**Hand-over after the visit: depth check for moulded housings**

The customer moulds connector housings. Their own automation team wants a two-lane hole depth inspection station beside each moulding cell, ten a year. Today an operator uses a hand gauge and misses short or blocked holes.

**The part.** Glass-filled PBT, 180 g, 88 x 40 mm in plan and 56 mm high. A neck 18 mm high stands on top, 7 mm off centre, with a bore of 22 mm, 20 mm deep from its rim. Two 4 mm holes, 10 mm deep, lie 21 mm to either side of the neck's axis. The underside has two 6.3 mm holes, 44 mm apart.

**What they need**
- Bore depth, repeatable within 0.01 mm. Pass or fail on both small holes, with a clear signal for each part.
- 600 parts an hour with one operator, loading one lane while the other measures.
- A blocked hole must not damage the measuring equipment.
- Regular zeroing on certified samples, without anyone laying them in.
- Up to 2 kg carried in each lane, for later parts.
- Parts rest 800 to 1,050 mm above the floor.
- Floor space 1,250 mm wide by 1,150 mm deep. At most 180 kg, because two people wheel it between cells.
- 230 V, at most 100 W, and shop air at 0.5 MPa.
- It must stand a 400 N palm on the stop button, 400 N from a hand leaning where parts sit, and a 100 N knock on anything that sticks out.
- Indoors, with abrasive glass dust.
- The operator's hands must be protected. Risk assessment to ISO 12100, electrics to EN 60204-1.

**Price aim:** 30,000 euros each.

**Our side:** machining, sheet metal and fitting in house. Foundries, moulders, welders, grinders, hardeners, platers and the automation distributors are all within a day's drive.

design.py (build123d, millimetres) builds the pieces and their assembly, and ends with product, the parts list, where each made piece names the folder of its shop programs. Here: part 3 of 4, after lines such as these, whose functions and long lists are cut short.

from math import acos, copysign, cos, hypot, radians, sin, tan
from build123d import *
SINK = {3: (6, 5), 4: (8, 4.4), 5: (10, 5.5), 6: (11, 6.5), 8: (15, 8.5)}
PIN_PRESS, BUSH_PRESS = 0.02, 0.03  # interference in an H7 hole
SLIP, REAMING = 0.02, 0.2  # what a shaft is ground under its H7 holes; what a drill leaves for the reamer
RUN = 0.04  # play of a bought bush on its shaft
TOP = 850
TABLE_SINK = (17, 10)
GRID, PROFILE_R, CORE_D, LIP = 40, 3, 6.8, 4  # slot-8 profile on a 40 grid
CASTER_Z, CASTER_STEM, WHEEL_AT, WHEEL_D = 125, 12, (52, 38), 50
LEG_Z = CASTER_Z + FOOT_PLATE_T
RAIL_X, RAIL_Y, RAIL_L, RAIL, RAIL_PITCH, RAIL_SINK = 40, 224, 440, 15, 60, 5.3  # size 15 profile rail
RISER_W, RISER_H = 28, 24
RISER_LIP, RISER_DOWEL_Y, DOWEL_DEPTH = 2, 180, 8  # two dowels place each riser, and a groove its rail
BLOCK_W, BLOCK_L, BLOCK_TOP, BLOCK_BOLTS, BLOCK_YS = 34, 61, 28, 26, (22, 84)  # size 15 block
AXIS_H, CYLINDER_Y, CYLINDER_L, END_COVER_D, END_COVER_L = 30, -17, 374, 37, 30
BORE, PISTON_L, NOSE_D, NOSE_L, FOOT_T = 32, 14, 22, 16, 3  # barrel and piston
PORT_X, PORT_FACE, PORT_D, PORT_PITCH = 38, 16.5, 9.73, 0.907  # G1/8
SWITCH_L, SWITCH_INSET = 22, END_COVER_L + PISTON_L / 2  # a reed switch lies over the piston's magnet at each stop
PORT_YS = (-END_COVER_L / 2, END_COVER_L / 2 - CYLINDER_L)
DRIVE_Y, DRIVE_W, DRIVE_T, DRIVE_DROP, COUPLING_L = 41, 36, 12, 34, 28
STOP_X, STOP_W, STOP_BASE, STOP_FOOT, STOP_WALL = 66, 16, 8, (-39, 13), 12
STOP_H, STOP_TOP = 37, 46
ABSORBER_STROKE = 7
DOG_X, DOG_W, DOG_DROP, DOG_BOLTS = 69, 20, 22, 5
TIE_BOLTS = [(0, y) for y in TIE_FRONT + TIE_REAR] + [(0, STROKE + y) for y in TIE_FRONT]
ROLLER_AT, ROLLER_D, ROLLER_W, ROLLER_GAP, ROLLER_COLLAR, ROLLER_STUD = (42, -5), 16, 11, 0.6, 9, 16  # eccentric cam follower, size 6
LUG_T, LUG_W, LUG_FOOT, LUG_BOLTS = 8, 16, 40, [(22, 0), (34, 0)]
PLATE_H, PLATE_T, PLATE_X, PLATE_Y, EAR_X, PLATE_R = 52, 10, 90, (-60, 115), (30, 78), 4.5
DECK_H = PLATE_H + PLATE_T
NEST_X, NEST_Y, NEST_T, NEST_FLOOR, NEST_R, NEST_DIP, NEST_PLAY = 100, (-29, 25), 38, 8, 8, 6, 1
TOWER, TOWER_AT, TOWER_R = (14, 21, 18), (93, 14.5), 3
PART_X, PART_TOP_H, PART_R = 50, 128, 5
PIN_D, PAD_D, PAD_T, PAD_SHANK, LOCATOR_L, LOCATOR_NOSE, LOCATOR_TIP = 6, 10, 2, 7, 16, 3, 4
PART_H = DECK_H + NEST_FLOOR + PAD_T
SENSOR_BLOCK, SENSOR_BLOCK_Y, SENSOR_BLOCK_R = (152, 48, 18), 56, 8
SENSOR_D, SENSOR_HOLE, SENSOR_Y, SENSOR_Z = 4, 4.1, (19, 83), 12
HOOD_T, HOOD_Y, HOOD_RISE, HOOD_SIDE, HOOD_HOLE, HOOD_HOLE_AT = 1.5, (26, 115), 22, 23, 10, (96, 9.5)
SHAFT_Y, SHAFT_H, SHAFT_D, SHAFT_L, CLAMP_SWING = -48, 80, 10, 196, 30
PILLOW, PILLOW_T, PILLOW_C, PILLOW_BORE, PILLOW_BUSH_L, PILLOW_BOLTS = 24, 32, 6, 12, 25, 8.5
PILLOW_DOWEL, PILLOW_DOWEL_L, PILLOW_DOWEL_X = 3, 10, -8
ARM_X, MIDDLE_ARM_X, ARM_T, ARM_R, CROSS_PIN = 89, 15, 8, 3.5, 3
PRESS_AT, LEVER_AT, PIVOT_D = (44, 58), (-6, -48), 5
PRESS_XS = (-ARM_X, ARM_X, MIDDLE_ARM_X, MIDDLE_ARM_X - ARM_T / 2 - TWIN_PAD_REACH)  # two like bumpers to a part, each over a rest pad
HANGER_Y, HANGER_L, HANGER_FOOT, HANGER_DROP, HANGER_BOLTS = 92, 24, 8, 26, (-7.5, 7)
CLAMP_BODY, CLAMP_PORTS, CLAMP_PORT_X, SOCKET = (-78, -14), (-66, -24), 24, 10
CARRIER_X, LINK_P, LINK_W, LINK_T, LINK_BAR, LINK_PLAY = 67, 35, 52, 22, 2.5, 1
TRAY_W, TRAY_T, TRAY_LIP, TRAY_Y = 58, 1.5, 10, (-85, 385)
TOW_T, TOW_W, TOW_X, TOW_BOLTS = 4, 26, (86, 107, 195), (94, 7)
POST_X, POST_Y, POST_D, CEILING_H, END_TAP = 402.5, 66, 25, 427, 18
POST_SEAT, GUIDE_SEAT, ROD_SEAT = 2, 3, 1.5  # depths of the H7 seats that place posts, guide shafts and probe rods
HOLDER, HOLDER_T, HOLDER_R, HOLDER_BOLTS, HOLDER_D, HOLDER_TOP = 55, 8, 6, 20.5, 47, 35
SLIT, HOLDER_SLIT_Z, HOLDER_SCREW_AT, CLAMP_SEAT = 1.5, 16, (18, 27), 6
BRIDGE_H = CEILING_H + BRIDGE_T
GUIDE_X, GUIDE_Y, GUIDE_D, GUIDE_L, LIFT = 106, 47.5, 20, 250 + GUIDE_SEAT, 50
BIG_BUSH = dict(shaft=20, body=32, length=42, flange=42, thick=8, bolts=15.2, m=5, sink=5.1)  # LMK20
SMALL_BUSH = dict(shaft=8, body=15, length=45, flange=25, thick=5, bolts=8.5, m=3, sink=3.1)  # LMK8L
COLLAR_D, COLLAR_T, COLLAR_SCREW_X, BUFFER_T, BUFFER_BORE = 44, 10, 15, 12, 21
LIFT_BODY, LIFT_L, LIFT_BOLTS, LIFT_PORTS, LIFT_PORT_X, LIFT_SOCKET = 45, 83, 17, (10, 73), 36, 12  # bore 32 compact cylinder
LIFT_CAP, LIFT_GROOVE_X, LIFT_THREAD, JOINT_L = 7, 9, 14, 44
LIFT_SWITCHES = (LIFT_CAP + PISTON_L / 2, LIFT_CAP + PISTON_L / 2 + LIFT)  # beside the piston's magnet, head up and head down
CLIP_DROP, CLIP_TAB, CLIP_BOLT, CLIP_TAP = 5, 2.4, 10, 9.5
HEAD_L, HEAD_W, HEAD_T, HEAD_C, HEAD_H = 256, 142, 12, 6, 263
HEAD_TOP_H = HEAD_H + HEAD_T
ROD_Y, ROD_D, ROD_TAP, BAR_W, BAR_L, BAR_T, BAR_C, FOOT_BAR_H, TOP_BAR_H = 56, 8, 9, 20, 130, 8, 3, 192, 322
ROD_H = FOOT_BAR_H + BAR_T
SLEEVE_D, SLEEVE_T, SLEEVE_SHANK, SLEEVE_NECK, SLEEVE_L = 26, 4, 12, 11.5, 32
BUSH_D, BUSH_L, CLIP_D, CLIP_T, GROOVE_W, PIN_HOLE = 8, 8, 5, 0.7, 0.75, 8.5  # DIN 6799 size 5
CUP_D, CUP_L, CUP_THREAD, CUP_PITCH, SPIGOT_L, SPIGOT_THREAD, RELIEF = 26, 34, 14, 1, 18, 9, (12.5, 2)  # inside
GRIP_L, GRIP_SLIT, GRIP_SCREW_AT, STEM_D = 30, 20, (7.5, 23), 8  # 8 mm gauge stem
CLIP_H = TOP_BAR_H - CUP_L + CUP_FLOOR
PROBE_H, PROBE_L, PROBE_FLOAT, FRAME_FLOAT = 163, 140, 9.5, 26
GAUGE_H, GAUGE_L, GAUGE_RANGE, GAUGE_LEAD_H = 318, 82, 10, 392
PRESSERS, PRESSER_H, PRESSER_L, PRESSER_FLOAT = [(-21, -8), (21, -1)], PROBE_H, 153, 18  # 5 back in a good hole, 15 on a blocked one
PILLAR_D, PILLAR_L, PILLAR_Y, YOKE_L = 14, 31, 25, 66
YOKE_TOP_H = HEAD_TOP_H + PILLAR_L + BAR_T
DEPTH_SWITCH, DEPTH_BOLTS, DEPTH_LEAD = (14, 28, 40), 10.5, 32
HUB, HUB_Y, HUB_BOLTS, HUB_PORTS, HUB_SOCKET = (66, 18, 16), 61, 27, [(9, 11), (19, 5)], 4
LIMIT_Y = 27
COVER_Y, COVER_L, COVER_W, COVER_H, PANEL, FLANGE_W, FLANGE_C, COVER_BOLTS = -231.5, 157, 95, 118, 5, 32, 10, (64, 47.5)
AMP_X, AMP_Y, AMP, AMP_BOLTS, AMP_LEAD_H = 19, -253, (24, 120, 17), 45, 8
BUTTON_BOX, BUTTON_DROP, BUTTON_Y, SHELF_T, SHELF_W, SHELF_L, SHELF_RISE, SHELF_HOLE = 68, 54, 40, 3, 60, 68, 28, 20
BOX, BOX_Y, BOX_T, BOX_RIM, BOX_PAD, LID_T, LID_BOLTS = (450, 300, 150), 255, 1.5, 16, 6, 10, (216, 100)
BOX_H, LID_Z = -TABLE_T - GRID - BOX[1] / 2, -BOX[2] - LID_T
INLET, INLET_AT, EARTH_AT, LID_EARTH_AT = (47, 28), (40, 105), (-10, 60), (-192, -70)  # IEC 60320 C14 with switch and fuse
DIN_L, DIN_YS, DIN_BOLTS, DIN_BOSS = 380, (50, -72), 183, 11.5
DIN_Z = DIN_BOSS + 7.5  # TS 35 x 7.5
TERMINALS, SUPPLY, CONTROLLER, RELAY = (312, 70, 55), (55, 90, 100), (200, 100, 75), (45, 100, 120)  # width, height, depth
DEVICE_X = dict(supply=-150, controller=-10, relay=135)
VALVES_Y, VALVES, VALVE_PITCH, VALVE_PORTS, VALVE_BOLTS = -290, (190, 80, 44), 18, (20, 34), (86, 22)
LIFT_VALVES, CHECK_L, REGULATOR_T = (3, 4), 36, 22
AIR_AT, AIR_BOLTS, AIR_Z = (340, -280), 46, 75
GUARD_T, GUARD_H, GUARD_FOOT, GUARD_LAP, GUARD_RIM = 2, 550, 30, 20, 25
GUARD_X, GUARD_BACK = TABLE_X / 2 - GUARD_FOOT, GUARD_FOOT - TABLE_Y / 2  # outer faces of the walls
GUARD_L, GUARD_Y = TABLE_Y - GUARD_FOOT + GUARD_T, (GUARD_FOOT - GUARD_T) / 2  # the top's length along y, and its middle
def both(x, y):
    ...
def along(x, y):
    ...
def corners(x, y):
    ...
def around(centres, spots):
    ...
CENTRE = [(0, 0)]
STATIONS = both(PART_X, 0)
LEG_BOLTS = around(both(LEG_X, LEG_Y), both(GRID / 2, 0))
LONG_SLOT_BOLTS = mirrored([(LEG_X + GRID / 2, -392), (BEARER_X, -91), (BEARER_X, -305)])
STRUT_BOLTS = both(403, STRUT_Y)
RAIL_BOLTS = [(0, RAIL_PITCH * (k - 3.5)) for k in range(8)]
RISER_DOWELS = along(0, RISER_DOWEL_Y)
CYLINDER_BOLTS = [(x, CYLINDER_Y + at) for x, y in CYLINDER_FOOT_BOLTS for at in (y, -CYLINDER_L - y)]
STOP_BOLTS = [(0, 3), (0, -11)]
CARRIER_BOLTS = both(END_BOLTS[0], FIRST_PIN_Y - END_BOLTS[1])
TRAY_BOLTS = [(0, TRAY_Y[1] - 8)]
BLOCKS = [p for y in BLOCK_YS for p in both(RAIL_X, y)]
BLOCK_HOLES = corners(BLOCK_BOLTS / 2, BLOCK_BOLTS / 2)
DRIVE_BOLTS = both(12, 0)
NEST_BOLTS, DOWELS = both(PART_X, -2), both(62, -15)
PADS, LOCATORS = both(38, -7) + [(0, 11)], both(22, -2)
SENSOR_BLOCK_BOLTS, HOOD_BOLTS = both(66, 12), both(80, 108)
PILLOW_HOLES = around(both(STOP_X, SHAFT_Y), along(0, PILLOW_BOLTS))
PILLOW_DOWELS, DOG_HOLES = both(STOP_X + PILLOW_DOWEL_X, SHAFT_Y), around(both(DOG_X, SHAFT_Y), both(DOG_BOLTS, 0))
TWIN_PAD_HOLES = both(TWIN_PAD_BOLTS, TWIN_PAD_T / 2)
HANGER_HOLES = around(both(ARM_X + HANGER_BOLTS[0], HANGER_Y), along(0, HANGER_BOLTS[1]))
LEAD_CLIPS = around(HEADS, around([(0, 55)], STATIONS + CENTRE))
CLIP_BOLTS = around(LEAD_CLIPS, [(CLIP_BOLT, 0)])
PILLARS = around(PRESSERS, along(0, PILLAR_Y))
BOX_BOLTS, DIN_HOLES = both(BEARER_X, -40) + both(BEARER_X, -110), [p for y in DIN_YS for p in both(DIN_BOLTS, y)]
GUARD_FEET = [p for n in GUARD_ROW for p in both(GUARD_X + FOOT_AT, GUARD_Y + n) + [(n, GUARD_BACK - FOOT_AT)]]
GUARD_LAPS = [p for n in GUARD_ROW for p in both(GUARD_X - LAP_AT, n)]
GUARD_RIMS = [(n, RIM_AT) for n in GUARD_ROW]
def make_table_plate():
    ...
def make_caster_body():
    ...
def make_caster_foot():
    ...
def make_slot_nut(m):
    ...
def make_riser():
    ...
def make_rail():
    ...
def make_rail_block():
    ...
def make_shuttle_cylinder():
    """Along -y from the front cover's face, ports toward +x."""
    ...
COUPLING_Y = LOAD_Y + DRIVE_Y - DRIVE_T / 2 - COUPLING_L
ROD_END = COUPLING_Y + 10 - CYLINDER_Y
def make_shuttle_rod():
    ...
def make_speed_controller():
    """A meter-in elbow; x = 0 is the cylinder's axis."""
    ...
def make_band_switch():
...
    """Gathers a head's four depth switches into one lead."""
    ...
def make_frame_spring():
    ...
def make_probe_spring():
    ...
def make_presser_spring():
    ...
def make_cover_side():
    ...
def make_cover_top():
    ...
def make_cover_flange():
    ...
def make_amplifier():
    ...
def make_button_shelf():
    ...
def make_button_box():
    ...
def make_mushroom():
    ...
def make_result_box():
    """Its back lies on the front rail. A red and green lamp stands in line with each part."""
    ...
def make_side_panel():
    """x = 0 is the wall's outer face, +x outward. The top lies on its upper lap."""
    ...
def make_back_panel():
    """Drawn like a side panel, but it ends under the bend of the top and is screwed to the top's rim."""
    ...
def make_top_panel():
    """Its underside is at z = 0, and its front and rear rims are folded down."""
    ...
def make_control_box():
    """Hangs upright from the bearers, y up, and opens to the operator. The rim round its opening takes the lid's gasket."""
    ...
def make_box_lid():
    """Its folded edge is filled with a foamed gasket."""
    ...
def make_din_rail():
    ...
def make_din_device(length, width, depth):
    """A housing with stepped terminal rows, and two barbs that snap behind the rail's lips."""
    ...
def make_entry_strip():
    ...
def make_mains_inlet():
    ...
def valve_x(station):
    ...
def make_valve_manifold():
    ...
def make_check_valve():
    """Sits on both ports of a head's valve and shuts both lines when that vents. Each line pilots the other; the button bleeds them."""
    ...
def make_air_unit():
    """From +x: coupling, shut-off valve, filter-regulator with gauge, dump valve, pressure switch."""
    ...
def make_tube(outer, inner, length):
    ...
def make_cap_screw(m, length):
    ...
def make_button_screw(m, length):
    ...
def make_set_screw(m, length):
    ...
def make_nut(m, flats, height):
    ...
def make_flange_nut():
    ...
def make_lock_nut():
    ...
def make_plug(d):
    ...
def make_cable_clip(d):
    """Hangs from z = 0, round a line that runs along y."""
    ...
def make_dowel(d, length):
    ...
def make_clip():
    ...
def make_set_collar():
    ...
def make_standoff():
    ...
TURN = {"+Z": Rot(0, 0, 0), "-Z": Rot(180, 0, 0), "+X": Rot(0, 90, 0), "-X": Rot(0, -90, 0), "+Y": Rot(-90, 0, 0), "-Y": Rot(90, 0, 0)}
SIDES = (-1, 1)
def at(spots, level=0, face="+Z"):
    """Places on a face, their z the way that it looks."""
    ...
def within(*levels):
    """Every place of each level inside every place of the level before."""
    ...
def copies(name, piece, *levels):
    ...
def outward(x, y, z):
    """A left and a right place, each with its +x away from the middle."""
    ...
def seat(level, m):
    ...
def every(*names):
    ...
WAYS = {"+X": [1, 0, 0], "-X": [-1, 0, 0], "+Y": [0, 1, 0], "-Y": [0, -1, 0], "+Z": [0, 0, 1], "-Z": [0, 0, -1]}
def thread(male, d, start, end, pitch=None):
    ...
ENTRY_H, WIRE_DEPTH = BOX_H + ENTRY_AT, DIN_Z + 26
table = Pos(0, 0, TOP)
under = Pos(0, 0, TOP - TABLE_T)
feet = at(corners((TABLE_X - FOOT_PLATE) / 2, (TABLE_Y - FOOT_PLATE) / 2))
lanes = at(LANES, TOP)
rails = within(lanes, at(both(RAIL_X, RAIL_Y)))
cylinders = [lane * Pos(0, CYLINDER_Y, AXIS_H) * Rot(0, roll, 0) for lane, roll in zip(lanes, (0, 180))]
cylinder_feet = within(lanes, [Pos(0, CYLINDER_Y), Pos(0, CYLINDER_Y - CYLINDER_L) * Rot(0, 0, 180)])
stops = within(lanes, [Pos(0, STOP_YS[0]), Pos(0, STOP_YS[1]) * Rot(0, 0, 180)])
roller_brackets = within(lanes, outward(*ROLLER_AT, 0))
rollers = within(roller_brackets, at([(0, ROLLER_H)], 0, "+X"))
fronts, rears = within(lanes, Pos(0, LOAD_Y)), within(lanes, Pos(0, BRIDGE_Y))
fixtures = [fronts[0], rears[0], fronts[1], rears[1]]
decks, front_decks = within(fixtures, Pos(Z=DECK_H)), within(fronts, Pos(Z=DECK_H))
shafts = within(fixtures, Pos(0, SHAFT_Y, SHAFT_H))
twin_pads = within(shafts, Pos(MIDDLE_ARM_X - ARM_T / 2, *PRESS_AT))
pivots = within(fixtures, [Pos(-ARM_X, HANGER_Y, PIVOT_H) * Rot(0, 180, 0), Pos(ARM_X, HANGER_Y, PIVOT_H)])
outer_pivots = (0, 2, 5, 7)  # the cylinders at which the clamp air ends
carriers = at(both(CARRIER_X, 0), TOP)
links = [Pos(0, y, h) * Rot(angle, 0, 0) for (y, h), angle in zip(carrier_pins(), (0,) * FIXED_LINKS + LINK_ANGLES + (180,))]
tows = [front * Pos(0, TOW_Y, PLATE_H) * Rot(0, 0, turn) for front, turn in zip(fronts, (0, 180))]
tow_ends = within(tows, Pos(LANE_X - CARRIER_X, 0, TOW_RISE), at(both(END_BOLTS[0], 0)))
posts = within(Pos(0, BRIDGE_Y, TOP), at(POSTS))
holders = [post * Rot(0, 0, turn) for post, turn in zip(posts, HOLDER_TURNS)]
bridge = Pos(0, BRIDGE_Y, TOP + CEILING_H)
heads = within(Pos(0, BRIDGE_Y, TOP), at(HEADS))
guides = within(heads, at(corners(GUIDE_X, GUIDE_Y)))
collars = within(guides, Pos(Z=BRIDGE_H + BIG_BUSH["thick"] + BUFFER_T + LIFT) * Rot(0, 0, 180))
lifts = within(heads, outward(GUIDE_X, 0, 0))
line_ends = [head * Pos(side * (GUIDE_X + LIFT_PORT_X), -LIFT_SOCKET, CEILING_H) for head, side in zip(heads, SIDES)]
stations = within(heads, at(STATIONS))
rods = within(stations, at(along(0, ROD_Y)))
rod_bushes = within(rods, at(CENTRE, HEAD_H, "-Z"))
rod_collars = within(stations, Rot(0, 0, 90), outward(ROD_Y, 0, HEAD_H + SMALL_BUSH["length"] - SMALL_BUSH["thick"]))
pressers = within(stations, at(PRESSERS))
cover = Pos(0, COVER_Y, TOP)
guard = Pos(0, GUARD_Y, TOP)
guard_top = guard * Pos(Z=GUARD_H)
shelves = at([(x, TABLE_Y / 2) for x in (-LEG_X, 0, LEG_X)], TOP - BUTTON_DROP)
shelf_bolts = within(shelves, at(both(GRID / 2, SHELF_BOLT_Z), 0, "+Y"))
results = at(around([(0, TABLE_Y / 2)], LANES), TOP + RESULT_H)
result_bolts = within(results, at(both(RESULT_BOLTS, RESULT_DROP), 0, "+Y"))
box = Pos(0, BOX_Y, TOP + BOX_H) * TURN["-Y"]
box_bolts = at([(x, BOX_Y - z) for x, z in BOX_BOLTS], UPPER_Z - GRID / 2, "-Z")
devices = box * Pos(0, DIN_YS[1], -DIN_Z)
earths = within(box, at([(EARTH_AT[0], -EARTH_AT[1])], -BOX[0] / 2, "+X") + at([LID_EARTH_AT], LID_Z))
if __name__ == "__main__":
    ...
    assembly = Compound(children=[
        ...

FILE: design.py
        *copies("Caster body", make_caster_body(), feet),  # Caster body
        *copies("Caster foot", make_caster_foot(), feet),  # Caster foot
        *copies("Caster wheel", make_tube(WHEEL_D, 10, 30), feet, at([WHEEL_AT], -15, "+X")),  # Caster wheel
        *copies("Table nut", make_slot_nut(8), under, at(LONG_SLOT_BOLTS, -LIP) + within(at(STRUT_BOLTS, -LIP), Rot(0, 0, 90))),  # Table nut
        *copies("Table plate", make_table_plate(), table),  # Table plate
        *copies("Table screw", make_cap_screw(8, 20), at(LEG_BOLTS + LONG_SLOT_BOLTS + STRUT_BOLTS, TOP - TABLE_SINK[1])),  # Table screw

        *copies("Riser", make_riser(), rails),  # Riser
        *copies("Riser dowel", make_dowel(PIN_D, 2 * DOWEL_DEPTH), rails, at(RISER_DOWELS, -DOWEL_DEPTH)),  # Riser dowel
        *copies("Rail", make_rail(), rails, Pos(Z=RISER_H)),  # Rail
        *copies("Rail screw", make_cap_screw(4, 40), rails, at(RAIL_BOLTS, RISER_H + RAIL - RAIL_SINK)),  # Rail screw
        *copies("Rail block", make_rail_block(), fronts, at(BLOCKS, RISER_H)),  # Rail block
        *copies("Shuttle cylinder", make_shuttle_cylinder(), cylinders),  # Shuttle cylinder
        *copies("Shuttle rod", make_shuttle_rod(), cylinders),  # Shuttle rod
        *copies("Speed controller", make_speed_controller(), cylinders, [Pos(Y=PORT_YS[0]), Pos(Y=PORT_YS[1]) * Rot(180, 0, 0)]),  # Speed controller
        *copies("Band switch", make_band_switch(), cylinders, [Pos(Y=-SWITCH_INSET), Pos(Y=SWITCH_INSET - CYLINDER_L)]),  # Band switch
        *copies("Cylinder foot", make_cylinder_foot(), cylinder_feet),  # Cylinder foot
        *copies("Nose nut", make_nut(NOSE_D, 30, 8), cylinder_feet, at([(0, AXIS_H)], FOOT_T, "+Y")),  # Nose nut
        *copies("Cylinder foot screw", make_cap_screw(6, 12), lanes, at(CYLINDER_BOLTS, FOOT_T)),  # Cylinder foot screw
        *copies("Shuttle coupling", make_shuttle_coupling(), lanes, at([(0, AXIS_H)], COUPLING_Y, "+Y")),  # Shuttle coupling
        *copies("Rod nut", make_nut(10, 16, 5), lanes, at([(0, AXIS_H)], COUPLING_Y, "-Y")),  # Rod nut
        *copies("Coupling nut", make_nut(10, 16, 5), fronts, at([(0, AXIS_H)], DRIVE_Y + DRIVE_T / 2, "+Y")),  # Coupling nut
        *copies("Drive bracket", make_drive_bracket(), fronts, Pos(0, DRIVE_Y, PLATE_H)),  # Drive bracket
        *copies("Drive screw", make_cap_screw(5, 12), fronts, Pos(Y=DRIVE_Y), at(DRIVE_BOLTS, seat(DECK_H, 5))),  # Drive screw
        *copies("Stop bracket", make_stop_bracket(), stops, at(both(STOP_X, 0))),  # Stop bracket
        *copies("Stop bracket screw", make_cap_screw(5, 16), stops, at(around(both(STOP_X, 0), STOP_BOLTS), STOP_BASE)),  # Stop bracket screw
        *copies("Stop bolt", make_stop_bolt(), stops, Pos(-STOP_X, 0, STOP_H)),  # Stop bolt
        *copies("Absorber", make_absorber(), stops, Pos(STOP_X, 0, STOP_H)),  # Absorber
        *copies("Absorber plunger", make_absorber_plunger(), [stop * Pos(STOP_X, out, STOP_H) for stop, out in zip(stops, (ABSORBER_STROKE, 0) * 2)]),  # Absorber plunger
        *copies("Stop nut", make_nut(10, 14, 4), stops, at(both(STOP_X, STOP_H), STOP_FOOT[0] + STOP_WALL, "+Y"), Rot(0, 0, 30)),  # Stop nut
        *copies("Roller bracket", make_roller_bracket(), roller_brackets),  # Roller bracket
        *copies("Roller bracket screw", make_cap_screw(5, 16), roller_brackets, at(LUG_BOLTS, LUG_T)),  # Roller bracket screw
        *copies("Roller stud", make_roller_stud(), rollers),  # Roller stud
        *copies("Roller", make_tube(ROLLER_D, 8 + RUN, ROLLER_W), rollers, Pos(Z=-ROLLER_GAP - ROLLER_W)),  # Roller
        *copies("Roller nut", make_flange_nut(), rollers, Pos(Z=LUG_T)),  # Roller nut

        *copies("Shuttle plate", make_shuttle_plate(), fixtures, Pos(Z=PLATE_H)),  # Shuttle plate
        *copies("Block screw", make_cap_screw(4, 10), fronts, at(around(BLOCKS, BLOCK_HOLES), seat(DECK_H, 4))),  # Block screw
        *copies("Tie bar", make_tie_bar(), rears, at(both(RAIL_X, 0), PLATE_H)),  # Tie bar
        *copies("Tie screw", make_cap_screw(5, 10), rears, at(around(both(RAIL_X, 0), TIE_BOLTS), seat(DECK_H, 5))),  # Tie screw
        *copies("Dog", make_dog(), fronts, at(both(DOG_X, SHAFT_Y), PLATE_H)),  # Dog
        *copies("Dog screw", make_cap_screw(4, 30), fronts, at(DOG_HOLES, PLATE_H - DOG_DROP, "-Z")),  # Dog screw
        *copies("Nest", make_nest(), decks),  # Nest
        *copies("Nest dowel", make_dowel(PIN_D, 12), decks, at(DOWELS, -7)),  # Nest dowel
        *copies("Nest screw", make_cap_screw(5, 12), decks, at(NEST_BOLTS, seat(NEST_FLOOR, 5))),  # Nest screw
        *copies("Guide tower", make_guide_tower(), decks, at(both(*TOWER_AT), NEST_T)),  # Guide tower
        *copies("Tower screw", make_cap_screw(4, 20), decks, at(both(*TOWER_AT), seat(NEST_T + TOWER[2], 4))),  # Tower screw
        *copies("Rest pad", make_rest_pad(), decks, at(around(STATIONS, PADS), NEST_FLOOR)),  # Rest pad
        *copies("Locating pin", make_locating_pin(), decks, at(around(STATIONS, LOCATORS))),  # Locating pin
        *copies("Workpiece", housing := make_workpiece(), fronts, at(STATIONS, PART_H)),  # Workpiece
        *copies("Master part", housing, rears, at(STATIONS, PART_H)),  # Master part
        *copies("Sensor block", make_sensor_block(), decks, Pos(Y=SENSOR_BLOCK_Y)),  # Sensor block
        *copies("Sensor block screw", make_cap_screw(5, 20), decks, Pos(Y=SENSOR_BLOCK_Y), at(SENSOR_BLOCK_BOLTS, seat(SENSOR_BLOCK[2], 5))),  # Sensor block screw
        *copies("Presence sensor", make_dowel(SENSOR_D, SENSOR_Y[1] - SENSOR_Y[0]), front_decks, at(both(PART_X, SENSOR_Z), SENSOR_Y[0], "+Y")),  # Presence sensor
        *copies("Sensor set screw", make_set_screw(3, 4), front_decks, at(both(PART_X, SENSOR_BLOCK_Y), SENSOR_BLOCK[2])),  # Sensor set screw
        *copies("Standoff", make_standoff(), front_decks, at(HOOD_BOLTS)),  # Standoff
        *copies("Shuttle cover", make_shuttle_cover(), front_decks),  # Shuttle cover
        *copies("Shuttle cover screw", make_button_screw(4, 8), front_decks, at(HOOD_BOLTS, HOOD_RISE + HOOD_T)),  # Shuttle cover screw
        *copies("Grommet", make_grommet(), front_decks, outward(PLATE_X, *HOOD_HOLE_AT), TURN["+X"]),  # Grommet
        *copies("Pillow block", make_pillow_block(), decks, outward(STOP_X, SHAFT_Y, 0)),  # Pillow block
        *copies("Pillow dowel", make_dowel(PILLOW_DOWEL, PILLOW_DOWEL_L), decks, at(PILLOW_DOWELS, -PILLOW_DOWEL_L / 2)),  # Pillow dowel
        *copies("Pillow screw", make_cap_screw(3, 35), decks, at(PILLOW_HOLES, seat(PILLOW_T, 3))),  # Pillow screw
        *copies("Pillow bush", make_tube(PILLOW_BORE + BUSH_PRESS, SHAFT_D - SLIP + RUN, PILLOW_BUSH_L), shafts, outward(STOP_X - PILLOW_BUSH_L / 2, 0, 0), TURN["+X"]),  # Pillow bush
        *copies("Clamp shaft", make_clamp_shaft(), shafts, TURN["+X"]),  # Clamp shaft
        *copies("Shaft spacer", make_shaft_spacer(), shafts, outward(ARM_X - ARM_T / 2, 0, 0), TURN["-X"]),  # Shaft spacer
        *copies("Lever arm", make_lever_arm(), shafts, at(both(ARM_X, 0))),  # Lever arm
        *copies("Middle arm", make_middle_arm(), shafts, Pos(X=MIDDLE_ARM_X)),  # Middle arm
        *copies("Cross pin", make_tube(CROSS_PIN, 1.8, 18), shafts, at(both(ARM_X, 0) + [(MIDDLE_ARM_X, 0)], -9, "+Y")),  # Cross pin
        *copies("Bumper", make_bumper(), shafts, at([(x, PRESS_AT[0]) for x in PRESS_XS], PRESS_AT[1])),  # Bumper

        *copies("Twin pad", make_twin_pad(), twin_pads),  # Twin pad
        *copies("Twin pad screw", make_cap_screw(4, 16), twin_pads, at(TWIN_PAD_HOLES, ARM_T, "+X")),  # Twin pad screw
        *copies("Lever pin", make_dowel(PIVOT_D, 16), shafts, outward(ARM_X - 8, *LEVER_AT), TURN["+X"]),  # Lever pin
        *copies("Hanger", make_hanger(), fixtures, outward(ARM_X, HANGER_Y, PLATE_H)),  # Hanger
        *copies("Hanger screw", make_cap_screw(4, 12), fixtures, at(HANGER_HOLES, seat(DECK_H, 4))),  # Hanger screw
        *copies("Hanger pin", make_dowel(PIVOT_D, 16), pivots, at(CENTRE, -8, "+X")),  # Hanger pin
        *copies("Clamp cylinder", make_clamp_cylinder(), pivots),  # Clamp cylinder
        *copies("Clamp rod", make_clamp_rod(), pivots),  # Clamp rod
        *copies("Clamp plug", make_plug(4), [pivots[n] for n in outer_pivots], at([(CLAMP_PORT_X, y - SOCKET) for y in CLAMP_PORTS]), TURN["-Y"]),  # Clamp plug

        *copies("Carrier tray", make_carrier_tray(), carriers),  # Carrier tray
        *copies("Tray screw", make_button_screw(4, 8), carriers, at(TRAY_BOLTS, TRAY_T)),  # Tray screw
        *copies("Carrier fixed end", make_carrier_fixed_end(), carriers, links[0] * Pos(Y=-LINK_P)),  # Carrier fixed end
        *copies("Carrier link", make_carrier_link(), carriers, links[:-1]),  # Carrier link
        *copies("Carrier moving end", make_carrier_moving_end(), carriers, links[-1]),  # Carrier moving end
        *copies("Fixed end screw", make_button_screw(4, 10), carriers, at(CARRIER_BOLTS, TRAY_T + LINK_BAR)),  # Fixed end screw
        *copies("Tow bracket", make_tow_bracket(), tows),  # Tow bracket
        *copies("Tow screw", make_button_screw(4, 10), tows, at(along(*TOW_BOLTS), -TOW_T, "-Z")),  # Tow screw
        *copies("Moving end screw", make_button_screw(4, 12), tow_ends, Pos(Z=LINK_BAR)),  # Moving end screw
        *copies("Moving end nut", make_lock_nut(), tow_ends, at(CENTRE, -TOW_T, "-Z")),  # Moving end nut

        *copies("Post holder", make_post_holder(), holders),  # Post holder
        *copies("Holder screw", make_cap_screw(6, 18), posts, at(corners(HOLDER_BOLTS, HOLDER_BOLTS), HOLDER_T)),  # Holder screw
        *copies("Holder clamp screw", make_cap_screw(5, 16), holders, at([HOLDER_SCREW_AT], -CLAMP_SEAT, "-Y")),  # Holder clamp screw
        *copies("Post", make_post(), posts, Pos(Z=-POST_SEAT)),  # Post
        *copies("Bridge plate", make_bridge_plate(), bridge),  # Bridge plate
        *copies("Bridge screw", make_cap_screw(8, 20), posts, Pos(Z=seat(BRIDGE_H, 8))),  # Bridge screw
        *copies("Guide bush", make_ball_bush(**BIG_BUSH), guides, Pos(Z=BRIDGE_H)),  # Guide bush
        *copies("Guide bush screw", make_cap_screw(5, 12), guides, at(corners(BIG_BUSH["bolts"], BIG_BUSH["bolts"]), BRIDGE_H + BIG_BUSH["thick"] - BIG_BUSH["sink"])),  # Guide bush screw
        *copies("Buffer", make_buffer(), guides, Pos(Z=BRIDGE_H + BIG_BUSH["thick"])),  # Buffer
        *copies("Guide shaft", make_guide_shaft(), guides, Pos(Z=HEAD_TOP_H - GUIDE_SEAT)),  # Guide shaft
        *copies("Guide shaft screw", make_cap_screw(8, 25), guides, at(CENTRE, HEAD_H, "-Z")),  # Guide shaft screw
        *copies("Shaft collar", make_shaft_collar(), collars),  # Shaft collar
        *copies("Collar screw", make_cap_screw(4, 16), collars, at([(COLLAR_SCREW_X, COLLAR_T / 2)], -CLAMP_SEAT, "-Y")),  # Collar screw
        *copies("Lift cylinder", make_lift_cylinder(), lifts, Pos(Z=CEILING_H)),  # Lift cylinder
        *copies("Lift rod", make_lift_rod(), lifts, Pos(Z=CEILING_H)),  # Lift rod
        *copies("Groove switch", make_groove_switch(), [head * Pos(-side * (GUIDE_X + LIFT_GROOVE_X), LIFT_BODY / 2, CEILING_H - drop) for head, side in zip(heads, SIDES) for drop in LIFT_SWITCHES]),  # Groove switch
        *copies("Lift plug", make_plug(6), line_ends, at([(0, -LIFT_PORTS[0])], 0, "-Y")),  # Lift plug
        *copies("Lowering valve", make_lowering_valve(), line_ends, Pos(Z=-LIFT_PORTS[1])),  # Lowering valve
        *copies("Lead clip", make_cable_clip(4), bridge, at(LEAD_CLIPS)),  # Lead clip
        *copies("Clip screw", make_button_screw(4, 10), bridge, at(CLIP_BOLTS, -CLIP_TAB, "-Z")),  # Clip screw
        *copies("Lift cylinder screw", make_cap_screw(6, 20), lifts, at(corners(LIFT_BOLTS, LIFT_BOLTS), seat(BRIDGE_H, 6))),  # Lift cylinder screw
        *copies("Floating joint", make_floating_joint(), lifts, Pos(Z=HEAD_TOP_H + 7)),  # Floating joint
        *copies("Lift rod nut", make_nut(LIFT_THREAD, 21, 7), lifts, Pos(Z=HEAD_TOP_H + 7 + JOINT_L)),  # Lift rod nut
        *copies("Upper joint nut", make_nut(LIFT_THREAD, 21, 7), lifts, Pos(Z=HEAD_TOP_H)),  # Upper joint nut
        *copies("Lower joint nut", make_nut(LIFT_THREAD, 21, 7), lifts, at(CENTRE, HEAD_H, "-Z")),  # Lower joint nut

        *copies("Head plate", make_head_plate(), heads, Pos(Z=HEAD_H)),  # Head plate
        *copies("Rod bush", make_ball_bush(**SMALL_BUSH), rod_bushes),  # Rod bush
        *copies("Rod bush screw", make_cap_screw(3, 10), rod_bushes, at(corners(SMALL_BUSH["bolts"], SMALL_BUSH["bolts"]), SMALL_BUSH["thick"] - SMALL_BUSH["sink"])),  # Rod bush screw
        *copies("Probe rod", make_probe_rod(), rods, Pos(Z=ROD_H - ROD_SEAT)),  # Probe rod
        *copies("Frame spring", make_frame_spring(), rods, Pos(Z=ROD_H)),  # Frame spring
        *copies("Rod collar", make_set_collar(), rod_collars),  # Rod collar
        *copies("Rod collar screw", make_set_screw(4, 5), rod_collars, at([(0, 4)], ROD_D / 2 + 5, "+X")),  # Rod collar screw
        *copies("Foot bar", make_foot_bar(), stations, Pos(Z=FOOT_BAR_H)),  # Foot bar
        *copies("Foot bar screw", make_cap_screw(4, 10), rods, at(CENTRE, FOOT_BAR_H + SINK[4][1], "-Z")),  # Foot bar screw
        *copies("Top bar", make_top_bar(), stations, Pos(Z=TOP_BAR_H)),  # Top bar
        *copies("Top bar screw", make_cap_screw(4, 10), rods, Pos(Z=seat(TOP_BAR_H + BAR_T, 4))),  # Top bar screw
        *copies("Upper limit screw", make_cap_screw(5, 50), stations, at([(0, -LIMIT_Y)], TOP_BAR_H - 5)),  # Upper limit screw
        *copies("Upper limit nut", make_nut(5, 8, 4.7), stations, at([(0, -LIMIT_Y)], HEAD_TOP_H)),  # Upper limit nut
        *copies("Lower limit screw", make_cap_screw(5, 40), stations, at([(0, LIMIT_Y)], ROD_H + FRAME_FLOAT + 5, "-Z")),  # Lower limit screw
        *copies("Lower limit nut", make_nut(5, 8, 4.7), stations, at([(0, LIMIT_Y)], HEAD_H, "-Z")),  # Lower limit nut
        *copies("Reference sleeve", make_reference_sleeve(), stations, Pos(Z=FOOT_BAR_H)),  # Reference sleeve
        *copies("Sleeve bush", pin_bush := make_tube(BUSH_D + BUSH_PRESS, PIN_D + RUN, BUSH_L), stations, [Pos(Z=FOOT_BAR_H + z) for z in (1 - SLEEVE_T, SLEEVE_L - BUSH_L - 1)]),  # Sleeve bush
        *copies("Probe body", make_probe_body(), stations, Pos(Z=TOP_BAR_H)),  # Probe body
        *copies("Probe pin", make_probe_pin(), stations, Pos(Z=PROBE_H)),  # Probe pin
        *copies("Probe clip", make_clip(), stations, [Pos(Z=PROBE_H + z) for z in PROBE_GROOVES]),  # Probe clip
        *copies("Probe spring", make_probe_spring(), stations, Pos(Z=CLIP_H + CLIP_T)),  # Probe spring
        *copies("Gauge holder", make_gauge_holder(), stations, Pos(Z=TOP_BAR_H + BAR_T)),  # Gauge holder
        *copies("Gauge clamp screw", make_cap_screw(4, 16), stations, Pos(Z=TOP_BAR_H + BAR_T), at([GRIP_SCREW_AT], -CLAMP_SEAT, "-Y")),  # Gauge clamp screw
        *copies("Gauge", make_gauge(), stations, Pos(Z=GAUGE_H)),  # Gauge
        *copies("Gauge plunger", make_gauge_plunger(), stations, Pos(Z=GAUGE_H)),  # Gauge plunger
        *copies("Presser pin", make_presser_pin(), pressers, Pos(Z=PRESSER_H)),  # Presser pin
        *copies("Presser clip", make_clip(), pressers, [Pos(Z=PRESSER_H + z) * Rot(0, 0, 90) for z in PRESSER_GROOVES]),  # Presser clip
        *copies("Presser spring", make_presser_spring(), pressers, Pos(Z=HEAD_TOP_H + CLIP_T)),  # Presser spring
        *copies("Plate bush", pin_bush, pressers, Pos(Z=HEAD_TOP_H - BUSH_L)),  # Plate bush
        *copies("Pillar", make_pillar(), stations, at(PILLARS, HEAD_TOP_H)),  # Pillar
        *copies("Presser yoke", make_presser_yoke(), pressers, Pos(Z=HEAD_TOP_H + PILLAR_L)),  # Presser yoke
        *copies("Yoke bush", pin_bush, pressers, Pos(Z=HEAD_TOP_H + PILLAR_L)),  # Yoke bush
        *copies("Yoke screw", make_cap_screw(4, 45), stations, at(PILLARS, seat(YOKE_TOP_H, 4))),  # Yoke screw
        *copies("Depth switch", make_depth_switch(), pressers, Pos(Z=YOKE_TOP_H)),  # Depth switch
        *copies("Depth switch screw", make_cap_screw(3, 14), pressers, at(along(0, DEPTH_BOLTS), YOKE_TOP_H - BAR_T, "-Z")),  # Depth switch screw
        *copies("Sensor hub", make_sensor_hub(), heads, Pos(0, HUB_Y, HEAD_TOP_H)),  # Sensor hub
        *copies("Hub screw", make_cap_screw(4, 20), heads, at(both(HUB_BOLTS, HUB_Y), seat(HEAD_TOP_H + HUB[2], 4))),  # Hub screw

        *copies("Amplifier", make_amplifier(), at(both(AMP_X, AMP_Y), TOP)),  # Amplifier
        *copies("Amplifier screw", make_cap_screw(4, 20), at(around(both(AMP_X, AMP_Y), along(0, AMP_BOLTS)), seat(TOP + AMP[2], 4))),  # Amplifier screw
        *copies("Cover side", make_cover_side(), cover, outward(COVER_W / 2, 0, COVER_H / 2), TURN["-X"]),  # Cover side
        *copies("Cover top", make_cover_top(), cover, Pos(Z=COVER_H - PANEL)),  # Cover top
        *copies("Cover flange", make_cover_flange(), cover, outward(COVER_W / 2, 0, 0)),  # Cover flange
        *copies("Cover screw", make_button_screw(5, 14), cover, at(corners(*COVER_BOLTS), PANEL)),  # Cover screw
        *copies("Button shelf", make_button_shelf(), shelves),  # Button shelf
        *copies("Shelf nut", make_slot_nut(5), [bolt * Pos(Z=-LIP) * Rot(0, 0, turn) for bolt, turn in zip(shelf_bolts, (0, 0, 90, 90, 0, 0))]),  # Shelf nut
        *copies("Shelf screw", make_button_screw(5, 14), shelf_bolts, Pos(Z=SHELF_T)),  # Shelf screw
        *copies("Start box", make_button_box(), shelves[::2], Pos(Y=BUTTON_Y)),  # Start box
        *copies("Start button", make_mushroom(), shelves[::2], Pos(0, BUTTON_Y, BUTTON_DROP)),  # Start button
        *copies("Stop box", make_button_box(), shelves[1], Pos(Y=BUTTON_Y)),  # Stop box
        *copies("Stop button", make_mushroom(), shelves[1], Pos(0, BUTTON_Y, BUTTON_DROP)),  # Stop button
        *copies("Button box screw", make_button_screw(4, 12), shelves, at(both(GRID / 2, BUTTON_Y), -SHELF_T, "-Z")),  # Button box screw
        *copies("Result box", make_result_box(), results),  # Result box
        *copies("Result nut", make_slot_nut(5), result_bolts, Pos(Z=-LIP) * Rot(0, 0, 90)),  # Result nut
        *copies("Result screw", make_button_screw(5, 14), result_bolts, Pos(Z=SHELF_T)),  # Result screw
        *copies("Top panel", make_top_panel(), guard_top),  # Top panel
        *copies("Side panel", make_side_panel(), guard, outward(GUARD_X, 0, 0)),  # Side panel
        *copies("Back panel", make_back_panel(), Pos(0, GUARD_BACK, TOP) * Rot(0, 0, -90)),  # Back panel
        *copies("Panel screw", make_button_screw(4, 10), guard_top, at(GUARD_LAPS, GUARD_T) + at(GUARD_RIMS, -GUARD_L / 2, "-Y")),  # Panel screw
        *copies("Panel nut", make_lock_nut(), guard_top, at(GUARD_LAPS, -GUARD_T, "-Z") + at(GUARD_RIMS, 2 * GUARD_T - GUARD_L / 2, "+Y")),  # Panel nut
        *copies("Panel foot screw", make_button_screw(5, 10), at(GUARD_FEET, TOP + GUARD_T)),  # Panel foot screw
        *copies("Control box", make_control_box(), box),  # Control box
        *copies("Box lid", make_box_lid(), box),  # Box lid
        *copies("Box nut", make_slot_nut(6), box_bolts, Pos(Z=-LIP)),  # Box nut
        *copies("Box screw", make_cap_screw(6, 16), box_bolts, Pos(Z=BOX_PAD)),  # Box screw
        *copies("Lid screw", make_button_screw(5, 16), box, at(corners(*LID_BOLTS), LID_Z, "-Z")),  # Lid screw
        *copies("DIN rail", make_din_rail(), box, at([(0, y) for y in DIN_YS], -DIN_BOSS)),  # DIN rail
        *copies("DIN screw", make_button_screw(5, 8), box, at(DIN_HOLES, -DIN_BOSS - 1, "-Z")),  # DIN screw
        *copies("Terminal strip", make_din_device(*TERMINALS), box, Pos(0, DIN_YS[0], -DIN_Z)),  # Terminal strip
        *copies("Power supply", make_din_device(*SUPPLY), devices, Pos(X=DEVICE_X["supply"])),  # Power supply
        *copies("Controller", make_din_device(*CONTROLLER), devices, Pos(X=DEVICE_X["controller"])),  # Controller
        *copies("Safety relay", make_din_device(*RELAY), devices, Pos(X=DEVICE_X["relay"])),  # Safety relay
        *copies("Entry strip", make_entry_strip(), Pos(0, BOX_Y, TOP + ENTRY_H)),  # Entry strip
        *copies("Mains inlet", make_mains_inlet(), box, Pos(-BOX[0] / 2, INLET_AT[0], -INLET_AT[1])),  # Mains inlet
        *copies("Earth stud", make_button_screw(4, 12), earths, TURN["-Z"]),  # Earth stud
        *copies("Earth lock washer", make_tube(8, 4.3, 0.5), earths, Pos(Z=BOX_T)),  # Earth lock washer
        *copies("Earth nut", make_nut(4, 7, 3.2), earths, Pos(Z=BOX_T + 0.5)),  # Earth nut
        *copies("Earth lug", make_tube(8, 4.3, 2), earths, Pos(Z=BOX_T + 3.7)),  # Earth lug
        *copies("Lug nut", make_nut(4, 7, 3.2), earths, Pos(Z=BOX_T + 5.7)),  # Lug nut
        *copies("Valve manifold", make_valve_manifold(), under, Pos(Y=VALVES_Y)),  # Valve manifold
        *copies("Check valve", make_check_valve(), under, at([(valve_x(k), VALVES_Y + VALVES[1] / 2) for k in LIFT_VALVES])),  # Check valve
        *copies("Air unit", make_air_unit(), under, Pos(*AIR_AT)),  # Air unit
        *copies("Valve screw", make_cap_screw(5, 12), under, at(around([(0, VALVES_Y)], corners(*VALVE_BOLTS)) + around([AIR_AT], along(0, AIR_BOLTS)), -4, "-Z")),  # Valve screw
    ])

    GREY, STEEL, DARK, BLACK, MAGENTA = "#8f8f8f anodised", "#8f8f8f steel", "blackened steel", "#222222 plastic", "#d000d0 plastic"
    ALU, EXTRUDED, SHEET, SHAFTING, TOOL = "aluminium 6061-T6", "aluminium 6063-T6", "aluminium 5052-H32", "hardened shaft steel", "tool steel O1"

    def made(material, finish, *names):
        return {name: {"folder": name.lower().replace(" ", "_"), "material": material, "finish": finish} for name in names}

    def standard(size, *names):
        return {name: {"bought": size, "finish": STEEL} for name in names}

    def bought(what, material, grams, finish=GREY, *threads):
        return {"bought": what, "material": material, "grams": grams, "finish": finish, "threads": list(threads)}

    CASTER = "levelling castor with M12 stem, 500 kg"
    GUIDEWAY = "profile rail guide size 15 x 440 with two blocks"
    SHUTTLE_CYLINDER = "round air cylinder 32 x 310, double acting, with two reed switches 24 V"
    LIFT_CYLINDER = "compact air cylinder 32 x 50, double acting, with meter-out speed controllers and reed switches 24 V"  # a head's two share two switches
    CLAMP_CYLINDER = "pin air cylinder 16 x 30, double acting, with clevises and meter-in speed controllers"
    ABSORBER = "shock absorber M10 x 1, stroke 7"
    ROLLER = "eccentric cam follower 16 x 11, sealed, stud M6"
    MANIFOLD = "manifold of eight 5/3 exhaust-centre solenoid valves 24 V 1 W a coil, with silencers, six sandwich pressure regulators and two double pilot check blocks"
    ENCLOSURE = "welded steel enclosure 450 x 300 x 150, IP65, powder coated, with cut-outs"
    CARRIER = "cable carrier chain 52 x 22, pitch 35, radius 35, with end links"
    GAUGE = "contact displacement gauge, stem 8, range 10 mm, resolution 1 um"
    START, STOP = "two-hand start button box 24 V, mushroom 40", "emergency stop button box 24 V, two channels, mushroom 40"
    PLASTIC = "#8f8f8f plastic"

    pieces = {
        **made(EXTRUDED, GREY, "Leg", "Side rail", "Cross rail", "Bearer", "Strut"),
        **made(ALU, GREY, "Table plate", "Riser", "Drive bracket", "Stop bracket", "Shuttle plate", "Nest", "Guide tower", "Sensor block", "Pillow block",
               "Lever arm", "Middle arm", "Hanger", "Post holder", "Bridge plate", "Shaft collar", "Head plate", "Top bar", "Foot bar", "Probe body",
               "Gauge holder", "Pillar", "Presser yoke", "Twin pad", "Roller bracket"),
        **made(SHEET, GREY, "Shuttle cover", "Carrier tray", "Top panel", "Side panel", "Back panel"),
        **made("mild steel S235", STEEL, "Foot plate"),
        **made("structural steel S355", STEEL, "Button shelf", "Tow bracket"),
        **made("steel C45", STEEL, "Post", "Dog", "Clamp shaft", "Tie bar"),
        **made(SHAFTING, STEEL, "Guide shaft", "Probe rod", "Probe pin", "Presser pin"),
        **made(TOOL, STEEL, "Rest pad", "Locating pin", "Reference sleeve"),
        **made("spring steel", DARK, "Frame spring", "Probe spring", "Presser spring"),
        **made("acetal (POM)", PLASTIC, "Shaft spacer"),
        **made("TPU", PLASTIC, "Buffer"),
        **made("acrylic", MAGENTA, "Cover side", "Cover top", "Cover flange"),

        **standard("ISO7380 M8x20", "Side rail screw", "Cross rail screw", "Bearer screw", "Strut screw"),
        **standard("ISO7380 M5x16", "Lid screw"),
        **standard("ISO7380 M5x14", "Cover screw", "Shelf screw", "Result screw"),
        **standard("ISO7380 M5x10", "Panel foot screw"),
        **standard("ISO7380 M5x8", "DIN screw"),
        **standard("ISO7380 M4x12", "Earth stud", "Moving end screw", "Button box screw"),
        **standard("ISO7380 M4x10", "Fixed end screw", "Tow screw", "Clip screw", "Panel screw"),
        **standard("ISO7380 M4x8", "Shuttle cover screw", "Tray screw"),
        **standard("ISO4762 M8x25", "Guide shaft screw"),
        **standard("ISO4762 M8x20", "Table screw", "Bridge screw"),
        **standard("ISO4762 M8x16", "Foot plate screw"),
        **standard("ISO4762 M6x20", "Lift cylinder screw"),
        **standard("ISO4762 M6x18", "Holder screw"),
        **standard("ISO4762 M6x16", "Box screw"),
        **standard("ISO4762 M6x12", "Cylinder foot screw"),
        **standard("ISO4762 M5x50", "Upper limit screw"),
        **standard("ISO4762 M5x40", "Lower limit screw"),
        **standard("ISO4762 M5x20", "Sensor block screw"),
        **standard("ISO4762 M5x16", "Stop bracket screw", "Holder clamp screw", "Roller bracket screw"),
        **standard("ISO4762 M5x12", "Drive screw", "Nest screw", "Guide bush screw", "Valve screw"),
        **standard("ISO4762 M5x10", "Tie screw"),
        **standard("ISO4762 M4x45", "Yoke screw"),
        **standard("ISO4762 M4x40", "Rail screw"),
        **standard("ISO4762 M4x30", "Dog screw"),
        **standard("ISO4762 M4x20", "Tower screw", "Amplifier screw", "Hub screw"),
        **standard("ISO4762 M4x16", "Twin pad screw", "Collar screw", "Gauge clamp screw"),
        **standard("ISO4762 M4x12", "Hanger screw"),
        **standard("ISO4762 M4x10", "Block screw", "Foot bar screw", "Top bar screw"),
        **standard("ISO4762 M3x35", "Pillow screw"),
        **standard("ISO4762 M3x14", "Depth switch screw"),
        **standard("ISO4762 M3x10", "Rod bush screw"),
        **standard("ISO4026 M4x5", "Rod collar screw"),
        **standard("ISO4026 M3x4", "Sensor set screw"),
        **standard("ISO4035 M14x1.5", "Lift rod nut", "Upper joint nut", "Lower joint nut"),
        **standard("ISO4035 M10x1.25", "Rod nut", "Coupling nut"),
        **standard("ISO4032 M5", "Upper limit nut", "Lower limit nut"),
        **standard("ISO4032 M4", "Earth nut", "Lug nut"),
        **standard("ISO10511 M4", "Moving end nut", "Panel nut"),
        **standard("ISO2338 6x16", "Riser dowel"),
        **standard("ISO2338 6x12", "Nest dowel"),
        **standard("ISO2338 3x10", "Pillow dowel"),
        **standard("DIN6799 5", "Probe clip", "Presser clip"),

        "Caster body": bought(CASTER, "aluminium A380", 850, GREY, thread(True, CASTER_STEM, (0, 0, CASTER_Z), (0, 0, LEG_Z - 0.5))),
        "Caster foot": bought(CASTER, "steel", 250),
        "Caster wheel": bought(CASTER, "PA6", 65, PLASTIC),
        "Table nut": bought("T-slot nut, slot 8, M8", "steel", 15, STEEL, thread(False, 8, (0, 0, 0), (0, 0, -7))),
        "Box nut": bought("T-slot nut, slot 8, M6", "steel", 16, STEEL, thread(False, 6, (0, 0, 0), (0, 0, -7))),
        **{name: bought("T-slot nut, slot 8, M5", "steel", 17, STEEL, thread(False, 5, (0, 0, 0), (0, 0, -7))) for name in ("Shelf nut", "Result nut")},
        "Rail": bought(GUIDEWAY, "steel", 630, STEEL),
        "Rail block": bought(GUIDEWAY, "steel", 180, STEEL, *[thread(False, 4, (*p, BLOCK_TOP), (*p, BLOCK_TOP - 6)) for p in BLOCK_HOLES]),
        "Shuttle cylinder": bought(SHUTTLE_CYLINDER, "aluminium", 430, GREY, thread(True, NOSE_D, (0, 0, 0), (0, NOSE_L, 0), 1.5), thread(True, NOSE_D, (0, -CYLINDER_L, 0), (0, -CYLINDER_L - NOSE_L, 0), 1.5),
                                   *[thread(False, PORT_D, (PORT_FACE, y, 0), (PORT_FACE - 8, y, 0), PORT_PITCH) for y in PORT_YS]),
        "Speed controller": bought("meter-in speed controller, elbow, G1/8 to 6 mm hose", "brass", 18, GREY, thread(True, PORT_D, (PORT_FACE, 0, 0), (PORT_FACE - 6, 0, 0), PORT_PITCH)),
        "Shuttle rod": bought(SHUTTLE_CYLINDER, "steel", 360, STEEL, thread(True, 10, (0, ROD_END - 20, 0), (0, ROD_END, 0), 1.25)),
        "Band switch": bought(SHUTTLE_CYLINDER, "PA6", 10, PLASTIC),
        "Cylinder foot": bought("foot bracket for a round cylinder of bore 32", "steel", 70, STEEL),
        "Nose nut": bought("cylinder mounting nut M22 x 1.5", "steel", 25, STEEL, thread(False, NOSE_D, (0, 0, 0), (0, 0, 8), 1.5)),
        "Shuttle coupling": bought("floating joint M10 x 1.25", "steel", 85, STEEL, thread(False, 10, (0, 0, 0), (0, 0, 12), 1.25), thread(True, 10, (0, 0, COUPLING_L), (0, 0, COUPLING_L + 20), 1.25)),
        "Stop bolt": bought("hardened stop bolt M10 x 1 x 50", "steel", 37, STEEL, thread(True, 10, (0, -50, 0), (0, 0, 0), 1)),
        "Stop nut": bought("lock nut M10 x 1, 14 across flats", "steel", 3, STEEL, thread(False, 10, (0, 0, 0), (0, 0, 4), 1)),  # its corners clear the rail blocks by 0.9
        "Absorber": bought(ABSORBER, "steel", 25, STEEL, thread(True, 10, (0, -53, 0), (0, -5, 0), 1)),
        "Absorber plunger": bought(ABSORBER, "steel", 4, STEEL),
        "Roller stud": bought(ROLLER, "bearing steel 100Cr6", 10, STEEL, thread(True, 6, (0, 0, LUG_T - 0.5), (0, 0, ROLLER_STUD))),
        "Roller": bought(ROLLER, "bearing steel 100Cr6", 10, STEEL),
        "Roller nut": bought("flange nut ISO 4161 M6", "steel", 3, STEEL, thread(False, 6, (0, 0, 0), (0, 0, 6))),
        "Workpiece": bought("the customer's moulded housing, to be gauged", "PBT-GF30", 180, PLASTIC),
        "Master part": bought("sample of the housing with a certified hole depth", "PBT-GF30", 180, PLASTIC),
        "Presence sensor": bought("photoelectric presence sensor 24 V 15 mA, smooth barrel 4 x 64", "stainless steel", 6, STEEL),
        "Standoff": bought("hexagon spacer M4 x 22, male and female", "steel", 7, STEEL, thread(True, 4, (0, 0, 0), (0, 0, -8)), thread(False, 4, (0, 0, HOOD_RISE), (0, 0, HOOD_RISE - 9))),
        "Grommet": bought("snap-in grommet for a 10 hole", "rubber", 1, "#6a6a6a plastic"),
        "Pillow bush": bought("wrapped dry bush ISO 3547 10 x 12 x 25, PTFE on bronze", "bronze", 7, GREY),
        **{name: bought("sintered bronze bush 6 x 8 x 8", "sintered bronze", 1.2, "bronze") for name in ("Sleeve bush", "Plate bush", "Yoke bush")},
        "Bumper": bought("urethane bumper 8 x 10, 90 Shore A, with M4 stud", "TPU", 2, PLASTIC, thread(True, 4, (0, 0, 0), (0, 0, 8))),
        "Cross pin": bought("spring pin ISO 8752 3 x 18", "spring steel", 0.6, STEEL),
        **{name: bought("centre-grooved pin ISO 8742 5 x 16", "steel", 2.4, STEEL) for name in ("Lever pin", "Hanger pin")},
        "Clamp plug": bought("blanking plug for a 4 mm push-in fitting", "PP", 0.3, PLASTIC),
        "Lift plug": bought("blanking plug for a 6 mm push-in fitting", "PP", 0.5, PLASTIC),
        "Lowering valve": bought("plug-in needle bleed valve with silencer, stem 6 mm", "PBT-GF30", 18, PLASTIC),
        "Lead clip": bought("P-clip for a 4 mm lead", "PA6", 0.6, PLASTIC),
        "Clamp cylinder": bought(CLAMP_CYLINDER, "aluminium", 70),
        "Clamp rod": bought(CLAMP_CYLINDER, "steel", 45, STEEL),
        **{name: bought(CARRIER, "PA6-GF30", 16, PLASTIC) for name in ("Carrier fixed end", "Carrier link", "Carrier moving end")},
        "Guide bush": bought("linear ball bearing LMK20UU, square flange", "steel", 180, STEEL),
        "Rod bush": bought("linear ball bearing LMK8LUU, square flange", "steel", 50, STEEL),
        "Lift cylinder": bought(LIFT_CYLINDER, "aluminium", 310, GREY, *[thread(False, 6, (*p, 0), (*p, -14)) for p in corners(LIFT_BOLTS, LIFT_BOLTS)]),
        "Lift rod": bought(LIFT_CYLINDER, "steel", 170, STEEL, thread(True, LIFT_THREAD, (0, 0, LIFT_ROD_END + 23), (0, 0, LIFT_ROD_END), 1.5)),
        "Groove switch": bought(LIFT_CYLINDER, "PA6", 1, PLASTIC),
        "Floating joint": bought("floating joint M14 x 1.5", "steel", 200, STEEL, thread(False, LIFT_THREAD, (0, 0, JOINT_L), (0, 0, JOINT_L - 15), 1.5), thread(True, LIFT_THREAD, (0, 0, 0), (0, 0, -29), 1.5)),
        "Rod collar": bought("set collar DIN 705 A 8", "steel", 9, STEEL, thread(False, 4, (8, 0, 4), (ROD_D / 2, 0, 4))),
        "Gauge": bought(GAUGE, "stainless steel", 40, STEEL),
        "Gauge plunger": bought(GAUGE, "stainless steel", 5, STEEL),
        "Depth switch": bought("inductive ring sensor 24 V 15 mA, bore 7, with taught position window", "PBT-GF30", 28, PLASTIC, *[thread(False, 3, (*p, 0), (*p, 8)) for p in along(0, DEPTH_BOLTS)]),
        "Sensor hub": bought("sensor junction box 24 V, four M8 sockets", "PA6", 40, PLASTIC),
        "Amplifier": bought("two-channel gauge amplifier 24 V 2 W", "PC", 70, PLASTIC),
        **{name: bought(what, "PC", 170, BLACK, *[thread(False, 4, (*p, 0), (*p, 10)) for p in both(GRID / 2, 0)]) for name, what in (("Start box", START), ("Stop box", STOP))},
        "Start button": bought(START, "PC", 25, BLACK),
        "Stop button": bought(STOP, "PC", 25, BLACK),
        "Result box": bought("signal box 24 V 2 W with two red and green lamps, buzzer and two push buttons", "PC", 210, BLACK),
        "Control box": bought(ENCLOSURE, "steel", 4500, "light grey paint", *[thread(False, 5, (*p, -DIN_BOSS), (*p, 9 - DIN_BOSS)) for p in DIN_HOLES],
                              *[thread(False, 5, (*p, -BOX[2]), (*p, 8 - BOX[2])) for p in corners(*LID_BOLTS)]),
        "Box lid": bought("gasketed steel lid 450 x 300, IP65, powder coated", "steel", 1800, "light grey paint"),
        "DIN rail": bought("DIN rail TS 35 x 7.5 x 380", "steel", 135, "zinc steel"),
        "Terminal strip": bought("row of 60 two-level terminal blocks 24 V 10 A, pitch 5.2, with fuse and earth terminals", "PA6", 600, "grey plastic"),
        "Power supply": bought("DIN power supply 230 V to 24 V 100 W", "PC", 420, "blue plastic"),
        "Controller": bought("programmable controller 24 V 10 W, 32 inputs, 32 outputs of 0.5 A, RS-485", "PC", 800, "dark grey plastic"),
        "Safety relay": bought("configurable safety relay 24 V 5 W for emergency stop and two-hand start, 20 inputs, four safe outputs of 2 A", "PA6", 240, "yellow plastic"),
        "Entry strip": bought("snap-in cable entry grommet strip with strain relief, 28 ways", "TPE", 40, BLACK),
        "Mains inlet": bought("snap-in mains inlet IEC C14 230 V with two-pole switch and fuse 2 A", "PA6 V0", 30, BLACK),
        "Earth lock washer": bought("toothed lock washer DIN 6798 A 4.3", "spring steel", 0.2, STEEL),
        "Earth lug": bought("crimp ring terminals M4", "copper", 0.6, "zinc steel"),
        "Valve manifold": bought(MANIFOLD, "aluminium", 1900),
        "Check valve": bought(MANIFOLD, "aluminium", 60),
        "Air unit": bought("air unit: lockable shut-off, filter-regulator, soft-start dump valve 24 V 2 W and pressure switch", "aluminium", 950),
    }

    pieces["Head plate"]["threads"] = [thread(False, 5, (*p, 0), (*p, HEAD_T)) for p in around(STATIONS, along(0, LIMIT_Y))]
    pieces["Stop bracket"]["threads"] = [thread(False, 10, (0, STOP_FOOT[0], STOP_H), (0, STOP_FOOT[0] + STOP_WALL, STOP_H), 1)]
    pieces["Probe body"]["threads"] = [thread(False, CUP_THREAD, (0, 0, 0), (0, 0, -CUP_THREAD), CUP_PITCH)]
    pieces["Gauge holder"]["threads"] = [thread(True, CUP_THREAD, (0, 0, SPIGOT_THREAD - SPIGOT_L), (0, 0, -SPIGOT_L), CUP_PITCH)]

    bodies, joints, loops, couples, followers, springs, ends_of_travel, drives, tools = {"frame": every("Table plate")}, [], [], [], [], [], [], [], []
    X, Y, Z = WAYS["+X"], WAYS["+Y"], WAYS["+Z"]

    def joint(name, kind, on, members, x, y, h, axis, travel, **more):
        bodies[name] = members
        joints.append({"name": name, "type": kind, "on": on, "moves": name, "at": [x, y, TOP + h], "axis": axis, **({"range": travel} if travel else {}), **more})

    def spring(copy, x, y, lower, h, upper, sizes):
        springs.append({"copy": copy, "from": [lower, [x, y, TOP + h]], "to": [upper, [x, y, TOP + h + sizes["fitted_length"]]]})

    def stop(name, value, *between):
        ends_of_travel.append({"joint": name, "at": value, "between": list(between)})
